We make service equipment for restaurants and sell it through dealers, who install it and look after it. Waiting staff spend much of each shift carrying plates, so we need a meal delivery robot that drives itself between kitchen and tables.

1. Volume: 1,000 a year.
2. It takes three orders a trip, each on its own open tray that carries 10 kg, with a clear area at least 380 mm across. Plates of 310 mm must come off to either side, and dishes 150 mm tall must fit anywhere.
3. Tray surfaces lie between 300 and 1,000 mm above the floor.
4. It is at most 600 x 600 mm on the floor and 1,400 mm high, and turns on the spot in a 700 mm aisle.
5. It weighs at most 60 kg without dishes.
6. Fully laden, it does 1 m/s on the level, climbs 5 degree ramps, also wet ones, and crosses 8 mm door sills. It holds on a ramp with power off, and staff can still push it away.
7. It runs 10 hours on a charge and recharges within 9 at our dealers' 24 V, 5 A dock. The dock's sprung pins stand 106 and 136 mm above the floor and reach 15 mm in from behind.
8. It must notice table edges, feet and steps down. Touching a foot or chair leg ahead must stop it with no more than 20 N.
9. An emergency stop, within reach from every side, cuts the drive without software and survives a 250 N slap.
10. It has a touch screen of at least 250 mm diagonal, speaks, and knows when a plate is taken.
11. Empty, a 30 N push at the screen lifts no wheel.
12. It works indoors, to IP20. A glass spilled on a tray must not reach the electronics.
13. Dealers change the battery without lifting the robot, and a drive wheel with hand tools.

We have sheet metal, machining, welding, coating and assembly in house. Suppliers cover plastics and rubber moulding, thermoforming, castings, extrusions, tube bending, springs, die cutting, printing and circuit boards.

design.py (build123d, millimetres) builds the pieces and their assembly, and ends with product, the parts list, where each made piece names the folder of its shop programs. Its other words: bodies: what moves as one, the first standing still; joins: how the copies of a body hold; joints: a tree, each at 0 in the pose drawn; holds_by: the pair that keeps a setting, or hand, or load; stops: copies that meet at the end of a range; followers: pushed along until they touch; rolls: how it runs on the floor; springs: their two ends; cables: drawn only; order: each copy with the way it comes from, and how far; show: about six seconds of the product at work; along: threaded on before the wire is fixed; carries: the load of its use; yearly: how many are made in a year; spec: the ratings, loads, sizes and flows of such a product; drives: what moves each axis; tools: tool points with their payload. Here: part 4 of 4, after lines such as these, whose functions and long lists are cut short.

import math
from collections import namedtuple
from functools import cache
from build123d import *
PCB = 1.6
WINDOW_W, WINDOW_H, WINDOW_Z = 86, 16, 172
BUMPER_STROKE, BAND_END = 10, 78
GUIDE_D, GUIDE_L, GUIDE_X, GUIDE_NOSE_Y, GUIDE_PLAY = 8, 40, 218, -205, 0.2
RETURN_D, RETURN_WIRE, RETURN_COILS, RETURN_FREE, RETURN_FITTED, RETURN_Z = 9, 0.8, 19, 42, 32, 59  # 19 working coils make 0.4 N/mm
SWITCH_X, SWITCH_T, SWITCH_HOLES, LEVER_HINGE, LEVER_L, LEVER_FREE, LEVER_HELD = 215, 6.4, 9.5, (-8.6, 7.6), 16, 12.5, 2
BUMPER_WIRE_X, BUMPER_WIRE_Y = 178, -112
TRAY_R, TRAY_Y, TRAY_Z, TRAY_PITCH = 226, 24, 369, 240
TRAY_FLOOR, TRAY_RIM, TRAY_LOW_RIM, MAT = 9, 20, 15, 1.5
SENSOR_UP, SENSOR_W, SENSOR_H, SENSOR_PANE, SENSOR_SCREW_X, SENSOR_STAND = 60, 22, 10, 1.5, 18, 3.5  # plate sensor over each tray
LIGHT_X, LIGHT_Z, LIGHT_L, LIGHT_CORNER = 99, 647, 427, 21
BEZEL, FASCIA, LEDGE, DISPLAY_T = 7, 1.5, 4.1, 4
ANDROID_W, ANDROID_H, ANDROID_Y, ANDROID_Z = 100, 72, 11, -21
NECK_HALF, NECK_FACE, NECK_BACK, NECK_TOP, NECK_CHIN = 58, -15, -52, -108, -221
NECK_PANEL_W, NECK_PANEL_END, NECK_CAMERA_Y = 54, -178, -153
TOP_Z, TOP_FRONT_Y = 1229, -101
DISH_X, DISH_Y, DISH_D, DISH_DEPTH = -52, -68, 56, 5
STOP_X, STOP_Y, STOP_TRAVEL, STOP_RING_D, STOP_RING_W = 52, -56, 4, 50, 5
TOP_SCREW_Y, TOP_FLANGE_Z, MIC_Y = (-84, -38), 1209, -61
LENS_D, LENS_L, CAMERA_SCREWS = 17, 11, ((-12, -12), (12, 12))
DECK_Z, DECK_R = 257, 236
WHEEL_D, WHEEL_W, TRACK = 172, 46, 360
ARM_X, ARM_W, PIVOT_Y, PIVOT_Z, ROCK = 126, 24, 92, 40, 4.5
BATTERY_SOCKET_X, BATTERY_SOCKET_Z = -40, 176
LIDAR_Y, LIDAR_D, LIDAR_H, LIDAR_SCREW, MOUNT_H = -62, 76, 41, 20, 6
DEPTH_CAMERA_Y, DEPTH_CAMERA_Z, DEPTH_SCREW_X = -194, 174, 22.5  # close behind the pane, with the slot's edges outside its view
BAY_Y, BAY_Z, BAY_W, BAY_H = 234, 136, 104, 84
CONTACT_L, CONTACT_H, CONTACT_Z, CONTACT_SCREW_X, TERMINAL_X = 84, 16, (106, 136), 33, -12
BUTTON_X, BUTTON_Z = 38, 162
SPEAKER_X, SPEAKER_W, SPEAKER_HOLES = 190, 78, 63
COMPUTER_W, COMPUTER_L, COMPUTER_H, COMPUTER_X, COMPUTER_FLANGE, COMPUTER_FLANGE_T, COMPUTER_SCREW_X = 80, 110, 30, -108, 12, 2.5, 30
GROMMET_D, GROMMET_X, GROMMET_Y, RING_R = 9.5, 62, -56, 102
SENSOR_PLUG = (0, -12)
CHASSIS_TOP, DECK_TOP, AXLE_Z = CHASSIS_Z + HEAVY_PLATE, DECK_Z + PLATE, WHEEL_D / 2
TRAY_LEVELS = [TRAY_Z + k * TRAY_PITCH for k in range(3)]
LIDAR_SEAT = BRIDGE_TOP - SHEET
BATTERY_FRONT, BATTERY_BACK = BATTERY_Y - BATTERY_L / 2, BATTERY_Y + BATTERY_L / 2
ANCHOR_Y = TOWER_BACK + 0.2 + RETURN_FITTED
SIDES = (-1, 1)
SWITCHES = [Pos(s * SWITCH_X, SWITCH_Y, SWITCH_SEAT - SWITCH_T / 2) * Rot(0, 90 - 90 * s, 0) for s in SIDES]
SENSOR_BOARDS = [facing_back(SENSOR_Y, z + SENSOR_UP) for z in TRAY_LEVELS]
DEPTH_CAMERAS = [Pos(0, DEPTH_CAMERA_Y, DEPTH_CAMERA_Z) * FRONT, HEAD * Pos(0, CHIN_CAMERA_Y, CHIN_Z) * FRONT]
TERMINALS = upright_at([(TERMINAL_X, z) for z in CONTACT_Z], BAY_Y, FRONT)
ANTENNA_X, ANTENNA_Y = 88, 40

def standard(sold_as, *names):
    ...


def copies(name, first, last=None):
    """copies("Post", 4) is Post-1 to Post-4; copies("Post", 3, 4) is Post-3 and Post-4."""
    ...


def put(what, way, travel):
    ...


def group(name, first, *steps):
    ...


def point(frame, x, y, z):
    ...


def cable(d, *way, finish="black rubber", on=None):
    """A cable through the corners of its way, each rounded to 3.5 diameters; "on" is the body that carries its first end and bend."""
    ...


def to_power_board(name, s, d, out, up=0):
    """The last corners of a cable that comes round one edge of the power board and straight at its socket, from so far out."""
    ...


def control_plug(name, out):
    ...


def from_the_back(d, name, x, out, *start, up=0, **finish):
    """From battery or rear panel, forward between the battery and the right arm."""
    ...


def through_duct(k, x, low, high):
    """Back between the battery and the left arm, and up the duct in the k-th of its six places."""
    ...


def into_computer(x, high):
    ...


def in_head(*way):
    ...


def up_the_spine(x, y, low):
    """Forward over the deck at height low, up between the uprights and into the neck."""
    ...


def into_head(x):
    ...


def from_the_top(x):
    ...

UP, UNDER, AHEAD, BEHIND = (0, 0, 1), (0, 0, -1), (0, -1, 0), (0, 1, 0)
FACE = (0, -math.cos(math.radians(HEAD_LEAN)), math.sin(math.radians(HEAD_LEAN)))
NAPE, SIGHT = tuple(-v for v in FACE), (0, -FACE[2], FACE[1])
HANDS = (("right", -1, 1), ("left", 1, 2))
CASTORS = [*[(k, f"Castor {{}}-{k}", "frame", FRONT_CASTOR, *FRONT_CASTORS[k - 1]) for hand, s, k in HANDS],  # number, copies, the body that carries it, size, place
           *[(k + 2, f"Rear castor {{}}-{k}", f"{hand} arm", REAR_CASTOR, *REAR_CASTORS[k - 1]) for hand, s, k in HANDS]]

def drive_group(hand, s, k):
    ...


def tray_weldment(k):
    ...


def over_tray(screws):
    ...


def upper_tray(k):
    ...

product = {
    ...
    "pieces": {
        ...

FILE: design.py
        **standard("ISO7380 M5x8", "Rear castor screw"), **standard("ISO7380 M5x12", "Switch plate screw"), **standard("ISO7380 M5x16", "Lid screw"),
        **standard("ISO7380 M6x8", "Castor screw", "Bridge screw", "Battery stop screw"), **standard("ISO7380 M6x16", "Tail screw", "Foot screw"),
        **standard("ISO7380 M6x20", "Spring guide screw"),
        **standard("ISO4762 M2x12", "Switch screw"), **standard("ISO4762 M5x20", "Upright screw"), **standard("ISO4762 M6x16", "Clevis screw"), **standard("ISO4762 M6x20", "Cap screw"),
        **standard("ISO4762 M6x55", "Spine bolt"),
        **standard("TAPPING 2.2x6.5", "Camera screw", "Sensor screw"), **standard("TAPPING 2.9x8", "Screen computer screw"), **standard("TAPPING 2.9x10", "Diffuser screw", "Bezel screw"),
        **standard("TAPPING 3.5x16", "Column screw", "Top screw", "Neck screw"), **standard("TAPPING 4.2x16", "Head mount screw"),
    },
    "bodies": {
        "frame": ["Chassis-1"],
        **{f"{hand} arm": [f"Arm-{k}", f"Hub stator-{k}", f"Axle cap-{k}", f"Tail plate-{k}", f"Rear castor plate-{k}", *copies("Rear castor screw", 4 * k - 3, 4 * k),
                           *copies("Pivot bush", 2 * k - 1, 2 * k), *copies("Cap screw", 2 * k - 1, 2 * k), *copies("Tail screw", 2 * k - 1, 2 * k)] for hand, s, k in HANDS},
        **{f"{hand} wheel": [f"Hub rotor-{k}", f"Tyre-{k}", *copies("Hub bearing", 2 * k - 1, 2 * k)] for hand, s, k in HANDS},
        **{f"castor {part} {k}": [copy.format(part)] for k, copy, *_ in CASTORS for part in ("fork", "wheel")},
        "stop button": ["Stop button head-1"],
        "bumper": ["Bumper-1", "Bumper band-1", "Bumper nose-1"],
        **{f"{hand} lever": [f"Switch lever-{k}"] for hand, s, k in HANDS},
    },
    "joins": [
        # MIG fillets of 3 mm, stitched along the ribs, made in a jig before plating
        *[[f"Lug-{k}", "Spine foot-1", "weld"] for k in (1, 2)],
        *[join for k in range(1, 5) for join in ([f"Tray rib-{k}", f"Tray bracket-{(k + 1) // 2}", "weld"], [f"Lug-{k + 2}", f"Tray rib-{k}", "weld"])],
        *[[f"Pivot bush-{2 * k - t}", f"Arm-{k}", "press"] for k in (1, 2) for t in (0, 1)],  # sold 0.1 oversize for an H7 seat, and drawn as fitted
        *[[clinch, "Bridge-1", "press"] for clinch in copies("Bridge nut", 8)], *[[f"Clevis dowel-{k}", f"Clevis-{(k + 1) // 2}", "press"] for k in range(1, 5)],
        *[[insert, "Lid-1", "press"] for insert in copies("Lid insert", 4)],  # knurled, and melted in with a hot tip
        ["Cable duct-1", "Skirt-1", "glue"], ["Bumper band-1", "Bumper-1", "glue"], ["Bumper nose-1", "Bumper-1", "glue"],
        # The glue of all that follow is a self-adhesive back or double-sided tape
        *[[pad, "Chassis-1", "glue"] for pad in copies("Stop pad", 4)], ["Nose window-1", "Neck-1", "glue"],
        ["Battery pad-1", "Battery stop-1", "glue"], ["Battery pad-2", "Battery strap-1", "glue"], *[[pad, "Display-1", "glue"] for pad in copies("Display pad", 2)],
        ["Base window-1", "Skirt-1", "glue"], ["Slot light-1", "Deck-1", "glue"], *[[window, "Column back-1", "glue"] for window in copies("Sensor window", 3)],
        *[[f"Edge diffuser-{k}", "Column front-1", "glue"] for k in (1, 2)], *[[f"Edge light-{k}", f"Edge diffuser-{k}", "glue"] for k in (1, 2)],
        ["Fascia-1", "Bezel-1", "glue"], ["Display-1", "Bezel-1", "glue"], ["Microphone ring-1", "Top cover-1", "glue"], *[[antenna, "Head back-1", "glue"] for antenna in copies("Antenna", 2)],
        *[[f"Mat-{k}", f"Tray-{k}", "rests"] for k in (1, 2, 3)], ["Plate-1", "Mat-1", "rests"], ["Plate-2", "Mat-2", "rests"], ["Bowl-1", "Mat-3", "rests"],
    ],
    "joints": [
        *[{"name": f"{hand} suspension", "type": "hinge", "on": "frame", "moves": f"{hand} arm", "at": [s * ARM_X, PIVOT_Y, PIVOT_Z], "axis": [1, 0, 0], "range": [-ROCK, ROCK], "holds_by": "load"}
          for hand, s, k in HANDS],  # a balance: the floor sets it, through tyre and castor
        *[{"name": f"{hand} wheel", "type": "hinge", "on": f"{hand} arm", "moves": f"{hand} wheel", "at": [s * TRACK / 2, 0, AXLE_Z], "axis": [1, 0, 0]} for hand, s, k in HANDS],
        *[{"name": f"castor swivel {k}", "type": "hinge", "on": body, "moves": f"castor fork {k}", "at": [x, y, size.height - 8], "axis": [0, 0, 1]} for k, _, body, size, x, y in CASTORS],
        *[{"name": f"castor wheel {k}", "type": "hinge", "on": f"castor fork {k}", "moves": f"castor wheel {k}", "at": [x, y + size.trail, size.wheel / 2], "axis": [1, 0, 0]} for k, _, _, size, x, y in CASTORS],
        # The stop button latches when pressed and is twisted to let go; only its stroke is a joint
        {"name": "stop button", "type": "slide", "on": "frame", "moves": "stop button", "at": [STOP_X, STOP_Y, TOP_Z], "axis": [0, 0, -1], "range": [0, STOP_TRAVEL], "holds_by": ["Stop button-1", "Stop button head-1"]},
        # The bumper meets feet and whatever lies under the lidar's plane. A table's edge can still reach column and neck first: there the cameras
        # keep the distance, and the drives stop on a jolt of the inertial unit or on more than 60 N of push that the slope doesn't explain.
        {"name": "bumper", "type": "slide", "on": "frame", "moves": "bumper", "at": [0, 0, RETURN_Z], "axis": [0, 1, 0], "range": [0, BUMPER_STROKE]},
        *[{"name": f"{hand} lever", "type": "hinge", "on": "frame", "moves": f"{hand} lever", "at": point(SWITCHES[k - 1], *LEVER_HINGE, 0), "axis": [0, 0, s], "range": [0, LEVER_FREE - LEVER_HELD]} for hand, s, k in HANDS],
    ],
    "stops": [*[stop for hand, s, k in HANDS for stop in ({"joint": f"{hand} suspension", "at": -ROCK, "between": [f"Arm-{k}", f"Stop pad-{k}"]},
                                                          {"joint": f"{hand} suspension", "at": ROCK, "between": [f"Tail plate-{k}", f"Stop pad-{k + 2}"]})],
              {"joint": "bumper", "at": 0, "between": ["Bumper band-1", "Guide screw-1"]}, {"joint": "bumper", "at": BUMPER_STROKE, "between": ["Bumper-1", "Chassis-1"]}],
    "followers": [{"joint": f"{hand} lever", "between": [f"Switch lever-{k}", "Bumper band-1"], "toward": 1} for hand, s, k in HANDS],
    "springs": [{"copy": f"Bumper spring-{k}", "from": ["bumper", [s * GUIDE_X, ANCHOR_Y - RETURN_FITTED, RETURN_Z]], "to": ["frame", [s * GUIDE_X, ANCHOR_Y, RETURN_Z]]} for hand, s, k in HANDS],
    # The controller keeps to 0.8 m/s2, to 0.1 m/s2 when it starts uphill, to 0.5 m/s on a ramp, to 0.3 m/s within a metre of anything that it sees, and to 0.1 m/s within 0.3 m of anything
    # that moves or lies in its path: from that the laden robot stops in 8 mm, inside the bumper's stroke.
    # Sills are marked on the map. It waits ahead of one until the way is clear, and takes it at 0.3 m/s, also between the jambs of a door.
    "drives": [{"joint": f"{hand} wheel", "by": [f"Hub stator-{k}", f"Hub rotor-{k}"], "rated": 7, "peak": 18, "speed": 800, "brake": True} for hand, s, k in HANDS],
    "rolls": {"along": [0, -1, 0], "wheels": [[f"{hand} wheel", f"Tyre-{k}"] for hand, s, k in HANDS] + [[f"castor wheel {k}", copy.format("wheel")] for k, copy, *_ in CASTORS]},
    "tools": [{"on": f"Tray-{k}", "at": [0, TRAY_Y, z + TRAY_FLOOR], "payload_kg": 10} for k, z in enumerate(TRAY_LEVELS, 1)],
    "carries": [{"on": [f"Tray-{k}"], "newtons": 100} for k in (1, 2, 3)],
    # Supply rails. The frame floats: no pole is tied to it.
    #   24 V, 40 A: battery, two 6 mm2 leads and XT60 to the power board; a third lead brings its gauge to CAN. It is charged at 5 A through a 10 A fuse,
    #     from the contacts or the socket, each through a diode of its own and each sensed. The charger's plug grounds a pilot pin that keeps K1 open.
    #     Nine tenths of its 840 Wh last 10.5 h at 72 W: electronics 43, hubs' logic 4, brakes 3, relays 2, traction 20.
    #   Drive 24 V, 30 A: 30 A fuse, relays K1 and K2 in series with read-back, then a 15 A fuse for each hub's servo drive (10 A rated, 15 A peak).
    #     K1 hangs on one contact of the stop button, K2 and K3 on the other. The drives brake at once; within a second the relays open and the brakes fall.
    #   Brakes 24 V, 0.5 A: K1, a 2 A fuse and K3, which also feeds the precharge. Q3 frees them, and holds them off at half the voltage; its drain is read back.
    #     The release button frees them from the battery through a second 2 A fuse, but only while it is held in.
    #   Logic 24 V, 5 A: 5 A fuse and main switch Q7; the converters, the relays' coils, and the hubs' logic and encoders, which so outlast any stop.
    #     The power button turns Q7 on and the microcontroller holds it. It lets go at a tenth of the charge, which is kept for the release button.
    #     One lead to each hub carries 2 x 2 mm2 for the drive, with logic, brake and CAN.
    #   12 V, 5 A: converter U5; navigation computer with lidar and both depth cameras, 18 W.
    #   12 V, 5 A: converter U6; screen computer with display, cameras, microphones and both speakers, 35 W at the most.
    #   5 V, 5 A: converter U4; both boards' microcontrollers (3.3 V from their regulators), three tray sensors, two edge lights and the slot light, 9 W.
    #   The bumper's switches open on a bump and are inputs of the power board's microcontroller, which then lets the robot only back away.
    # Each cable ends in a keyed plug and is tied to bridge or spine; those of the head, the lidar and the rear panel have couplers. Plugs and ties aren't drawn
    "cables": [
        *[from_the_back(d, name, 88, out, *[(BATTERY_SOCKET_X, y, BATTERY_SOCKET_Z + z) for y in (BATTERY_BACK - 15, BATTERY_BACK + 21)], up=up, finish=finish)
          for d, name, z, out, up, finish in ((5.5, "battery", 7, 46, 3.6, "red rubber"), (5.5, "battery", 0, 46, -3.6, "black rubber"), (3, "battery data", -7, 26, 0, "grey rubber"))],
        *[cable(8, (s * (ARM_X - 4), 0, AXLE_Z), (s * 83, 0, AXLE_Z), (s * 92, -50, 112), *to_power_board(f"{hand} motor", s, 8, 58)[1:], on=f"{hand} arm") for hand, s, k in HANDS],
        *[cable(3, point(SWITCHES[k - 1], 8, -9.3, 0), point(SWITCHES[k - 1], 8, -45, 0), (s * 200, -104, 64), (s * BUMPER_WIRE_X, BUMPER_WIRE_Y, 64), (s * BUMPER_WIRE_X, BUMPER_WIRE_Y, 104),
                *to_power_board("bumper", s, 3, 32)[1:]) for hand, s, k in HANDS],
        *[from_the_back(2.5, "contacts", 79, 32, point(p, 9.5, 0, 2), point(p, 21, 0, 2), (9, 195, z), up=up, finish=finish)
          for p, z, up, finish in zip(TERMINALS, (CONTACT_Z[0], 151), (-2.5, 2.5), ("black rubber", "red rubber"))],
        from_the_back(4, "charge socket", 88, 38, (0, BAY_Y - 16, BUTTON_Z), (0, 199, BUTTON_Z)),
        from_the_back(3.5, "power button", 79, 30, (BUTTON_X, BAY_Y - 26, BUTTON_Z), (BUTTON_X, 187, BUTTON_Z)),
        from_the_back(3.5, "release button", 97, 36, (-BUTTON_X, BAY_Y - 26, BUTTON_Z), (-BUTTON_X, 193, BUTTON_Z)),
        cable(6, *to_power_board("control", 1, 6, 50)[::-1], *through_duct(4, 96, 168, 314), *control_plug("power", 45)[::-1]),
        cable(5, *to_power_board("computer", 1, 5, 43)[::-1], *through_duct(3, 96, 178, 296), *into_computer(COMPUTER_X + 20, 296)),
        cable(4, (0, LIDAR_Y, LIDAR_SEAT + MOUNT_H), (0, LIDAR_Y, 176), (79, LIDAR_Y, 176), *through_duct(2, 79, 176, 302)[1:], *into_computer(COMPUTER_X, 302)),
        cable(4, point(DEPTH_CAMERAS[0], 45, 0, 12), (62, DEPTH_CAMERA_Y - 12, DEPTH_CAMERA_Z), (110, -175, DEPTH_CAMERA_Z), (110, -85, WINDOW_Z), *through_duct(1, 79, 165, 308), *into_computer(COMPUTER_X - 20, 308)),
        cable(4, point(DEPTH_CAMERAS[1], -46, 0, 12), (-50, -238, 968), (-50, -214, 972), (-20, -214, 972), (-20, -214, 341), (-20, -135, 341), (-85, -108, 336),
              (COMPUTER_X - 20, -85, DECK_TOP + 13), (COMPUTER_X - 20, -COMPUTER_L / 2, DECK_TOP + 13)),
        cable(5, *to_power_board("head", 1, 5, 33)[::-1], *through_duct(0, 88, 158, 326), (-15, 0, 326), *up_the_spine(-15, -206, 318), *into_head(-15)),
        cable(5, (COMPUTER_X, -COMPUTER_L / 2, DECK_TOP + 13), (COMPUTER_X, -85, DECK_TOP + 13), (-75, -95, 332), (-13, -120, 332), *up_the_spine(-13, -214, 310), *into_head(-8), finish="blue rubber"),
        cable(4, *to_power_board("stop button", 1, 4, 30)[::-1], *through_duct(5, 88, 150, 320), (12, 30, 320), *up_the_spine(12, -222, 302), *in_head((14, 25, -43)),
              (STOP_X, STOP_Y - 12, 1172), (STOP_X, STOP_Y, TOP_Z - 30), finish="yellow rubber"),
        *[cable(3, (s * (SPEAKER_X - 25), 0, DECK_TOP + 28), (s * 110, 0, 334), (s * 20, -90, 334), *up_the_spine(s * 20, -222, 326), *into_head(s * 20)) for s in SIDES],
        *[cable(4, *control_plug(f"tray {k + 1}", 62 + 4 * k), (12 + 4 * k, -110, 331 + 4 * k), (12 + 4 * k, -213, 331 + 4 * k), (12 + 4 * k, -213, z + SENSOR_UP + SENSOR_PLUG[1] - 22), (0, -213, z + SENSOR_UP + SENSOR_PLUG[1]),
                point(SENSOR_BOARDS[k], *SENSOR_PLUG, 0), finish="grey rubber") for k, z in enumerate(TRAY_LEVELS)],
        *[cable(3, *control_plug(f"{hand} light", 56), (s * 5, -60, 325), (s * 5, -208, 325), (s * 5, -208, 360), (s * 10, -237, 378), (s * 50, -237, 385), (s * (LIGHT_X - 1), -224, 395), (s * (LIGHT_X - 3), -224.8, LIGHT_Z - 185), finish="grey rubber") for hand, s, k in HANDS],
        cable(1.2, *control_plug("slot light", 22), (GROMMET_X, GROMMET_Y, DECK_TOP + 30), (GROMMET_X, GROMMET_Y, DECK_Z - 4.5), (GROMMET_X + 10, GROMMET_Y - 9, DECK_Z - 2), finish="grey rubber"),
        cable(2.5, *in_head((0, NECK_CAMERA_Y + 15, -26), (0, NECK_TOP - 12, -22), (0, ANDROID_Y - ANDROID_H / 2, -18))),
        cable(2.5, (DISH_X, DISH_Y, TOP_Z - DISH_DEPTH - LENS_L - PCB), (DISH_X, DISH_Y, 1185), *from_the_top(-22)),
        cable(2.5, (17, MIC_Y, TOP_Z - 4), (33, MIC_Y, TOP_Z - 6), (33, MIC_Y - 6, 1185), *from_the_top(10)),
        cable(1.5, *in_head((0, ANDROID_Y + ANDROID_H / 2, ANDROID_Z + 1), (0, 62, ANDROID_Z + 1), (0, 62, -LEDGE - DISPLAY_T)), finish="orange plastic"),
        *[cable(1.2, *in_head((s * (ANTENNA_X - 22), ANTENNA_Y, -26), (s * (ANDROID_W / 2 + 7), ANTENNA_Y - 8, -24), (s * ANDROID_W / 2, ANTENNA_Y - 12, ANDROID_Z + 1))) for s in SIDES],
    ],
    # Service: the battery slides out behind the rear panel, where its plug is. Computer, control board and speakers lie under the lid, the spine's cables behind the column's front.
    # With the robot on blocks, three guide screws free the bumper, which uncovers power board, fuses and depth camera; hubs, arms and castors come out downward,
    # and so does the lidar on its plate, after four screws, through the chassis. The bumper's switches are set from below, with the bumper on.
    "order": [
        group("spine foot", "Spine foot-1", put(copies("Lug", 2), AHEAD, 15)), tray_weldment(1), tray_weldment(2),
        {"put": ["Chassis-1"]},
        *[put([f"Castor plate-{k}", f"Castor fork-{k}", f"Castor wheel-{k}"], UNDER, 20) for k in (1, 2)], put(copies("Castor screw", 8), UNDER, 90),
        put(copies("Stop pad", 4), UNDER, 10), put(copies("Chassis grommet", 2), UP, 12),
        *[group(f"{hand} switch", f"Switch plate-{k}", put([f"Bumper switch-{k}", f"Switch lever-{k}"], UNDER, 10), put(copies("Switch screw", 2 * k - 1, 2 * k), UNDER, 15)) for hand, s, k in HANDS],
        *[put(f"@{hand} switch", UNDER, 10) for hand, s, k in HANDS], put(copies("Switch plate screw", 4), UNDER, 15),
        put(copies("Spring anchor", 2), UNDER, 10), put(copies("Bracket screw", 3, 6), UNDER, 12), put(copies("Spring guide screw", 2), BEHIND, 22), put(copies("Bumper spring", 2), AHEAD, 20),
        put(copies("Panel bracket", 2), UP, 20), put(copies("Panel bracket screw", 4), UNDER, 15),
        *[step for hand in HANDS for step in drive_group(*hand)],
        group("battery stop", "Battery stop-1", put("Battery pad-1", BEHIND, 40)), put("@battery stop", UP, 10), put(copies("Battery stop screw", 2), UP, 12),
        group("bridge", "Bridge-1", put(copies("Bridge nut", 4), UNDER, 10), put(copies("Bridge nut", 5, 8), UP, 10)),
        put("@bridge", UP, 110), put(copies("Bridge screw", 4), UP, 12),
        put(copies("Standoff", 6), AHEAD, 10), put("Power board-1", AHEAD, 30), put(copies("Board screw", 6), AHEAD, 10),
        group("depth camera", "Camera bracket-1", put("Depth camera-1", AHEAD, 10), put(copies("Depth camera screw", 2), BEHIND, 10)),
        put("@depth camera", UP, 20), put(copies("Bracket screw", 2), UP, 10),
        put(copies("Post", 4), UP, 20), put(copies("Post screw", 4), UNDER, 20),
        group("skirt", "Skirt-1", put("Base window-1", BEHIND, 15), put("Cable duct-1", UP, 15)),
        put("@skirt", UP, 230), put(copies("Skirt screw", 4), UP, 25),

        group("deck", "Deck-1", put("Deck grommet-1", UP, 10), put(copies("Pillar", 4), UP, 10), put(copies("Pillar screw", 4), UNDER, 15),
              put(copies("Upright", 2), UP, 10), put(copies("Upright screw", 4), UNDER, 25), put("@spine foot", BEHIND, 20), put(copies("Foot screw", 6), UNDER, 20), put(copies("Foot nut", 6), UP, 15),
              put("Crossplate-1", AHEAD, 10), put(copies("Spine bolt", 4), BEHIND, 60),
              put(copies("Standoff", 7, 10), UP, 10), put("Control board-1", UP, 10), put(copies("Board screw", 7, 10), UP, 10),
              put("Navigation computer-1", UP, 10), put(copies("Computer screw", 4), UP, 10),
              put(copies("Speaker", 2), UP, 10), put(copies("Speaker screw", 8), UP, 10),
              put("Slot light-1", UNDER, 10), put("Slot diffuser-1", UNDER, 15), put(copies("Diffuser screw", 4), UP, 12)),
        put("@deck", UP, 30), put(copies("Post screw", 5, 8), UP, 20),
        group("lidar", "Lidar plate-1", put("Bridge grommet-1", UP, 10), put("Lidar mount-1", UP, 10), put("Lidar-1", UP, 10), put(copies("Lidar screw", 4), UNDER, 20)),
        put("@lidar", UNDER, 170), put(copies("Lidar plate screw", 4), UNDER, 130),
        put("Drum-1", UP, 720),
        group("neck", "Neck-1", put("Camera-1", NAPE, 35), put(copies("Camera screw", 2), NAPE, 30), put("Nose window-1", SIGHT, 10)),
        group("nose camera", "Nose bracket-1", put("Depth camera-2", SIGHT, 10), put(copies("Depth camera screw", 3, 4), [-v for v in SIGHT], 10)),
        group("top cover", "Top cover-1", put("Camera-2", UNDER, 20), put(copies("Camera screw", 3, 4), UNDER, 10), put("Microphone ring-1", UNDER, 20),
              put(["Stop button-1", "Stop button head-1"], UP, 35), put("Panel nut-4", UNDER, 35)),
        group("screen", "Bezel-1", put("Fascia-1", FACE, 15), put("Display-1", NAPE, 20), put(copies("Display pad", 2), NAPE, 15)),
        group("head", "Head back-1", put(copies("Antenna", 2), FACE, 20), put("Screen computer-1", FACE, 20), put(copies("Screen computer screw", 4), FACE, 12),
              put("Head bracket-1", NAPE, 20), put(copies("Head mount screw", 4), NAPE, 16), put("@nose camera", AHEAD, 20), put(copies("Nose bracket screw", 2), AHEAD, 35),
              put("@neck", FACE, 45), put(copies("Neck screw", 2), NAPE, 25),
              put("@screen", FACE, 20), put(copies("Bezel screw", 4), NAPE, 25), put("@top cover", UP, 45), put(copies("Top screw", 4), UNDER, 20)),
        put("@head", AHEAD, 60), put(copies("Head bolt", 4), BEHIND, 50), put("Hood-1", NAPE, 70), put(copies("Hood screw", 2), NAPE, 30),
        group("column back", "Column back-1", put(copies("Sensor window", 3), AHEAD, 45), put(copies("Sensor board", 3), AHEAD, 40), put(copies("Sensor screw", 6), AHEAD, 35)),
        put("@column back", BEHIND, 60), put("Back screw-3", BEHIND, 55),
        put(copies("Crossplate", 2, 3), AHEAD, 10), put(copies("Back screw", 2), BEHIND, 55),
        put("@tray bracket 1", BEHIND, 20), put("@tray bracket 2", BEHIND, 20), put(copies("Spine bolt", 5, 12), BEHIND, 60),
        group("column front", "Column front-1", put(copies("Edge diffuser", 2), BEHIND, 25), put(copies("Edge light", 2), BEHIND, 40)),
        put("@column front", AHEAD, 70), put(copies("Column screw", 6), BEHIND, 60),
        group("lid", "Lid-1", put(copies("Lid insert", 4), UP, 12)), put("@lid", UP, 40), put(copies("Lid screw", 4), UP, 35),
        put("Tray-1", UP, 40), over_tray(copies("Low tray screw", 4)), *upper_tray(1), *upper_tray(2), put(copies("Mat", 3), UP, 20),
        group("bumper", "Bumper-1", put("Bumper band-1", UNDER, 60), put("Bumper nose-1", AHEAD, 40)),
        {"put": ["@bumper"], "path": [[0, 0, -18], [0, -340, 0]]}, put(copies("Guide screw", 3), UNDER, 55),
        put("Battery-1", BEHIND, 270), group("strap", "Battery strap-1", put("Battery pad-2", AHEAD, 10)), put("@strap", BEHIND, 80), put(copies("Strap screw", 2), BEHIND, 40),
        group("rear panel", "Rear panel-1", put(copies("Charging contact", 2), BEHIND, 20), put(copies("Contact screw", 4), AHEAD, 20),
              put(copies("Ring terminal", 2), AHEAD, 15), put(copies("Terminal screw", 2), AHEAD, 15),
              put(["Power button-1", "Release button-1", "Charge socket-1"], BEHIND, 40), put(copies("Panel nut", 3), AHEAD, 30)),
        put("@rear panel", BEHIND, 45), put(copies("Panel screw", 4), BEHIND, 30),
        put([*copies("Plate", 2), "Bowl-1"], UP, 20),
    ],
    "show": [
        {"light": True, "seconds": 0.4},
        {"move": {"roll": 600}, "seconds": 1.6},
        {"move": {"bumper": BUMPER_STROKE}, "seconds": 0.3},
        {"move": {"bumper": 0}, "seconds": 0.3},
        {"move": {"stop button": STOP_TRAVEL}, "seconds": 0.3},
        {"move": {"stop button": 0}, "seconds": 0.3},
        {"move": {f"castor swivel {k}": 180 for k in range(1, 5)}, "seconds": 0.8},
        {"move": {"roll": 0}, "seconds": 1.6},
    ],
    "spec": {"size": [500, 535, 1250], "grams": 48500, "volts": 24, "watts": 72, "run_hours": 10, "ip": 20},
}
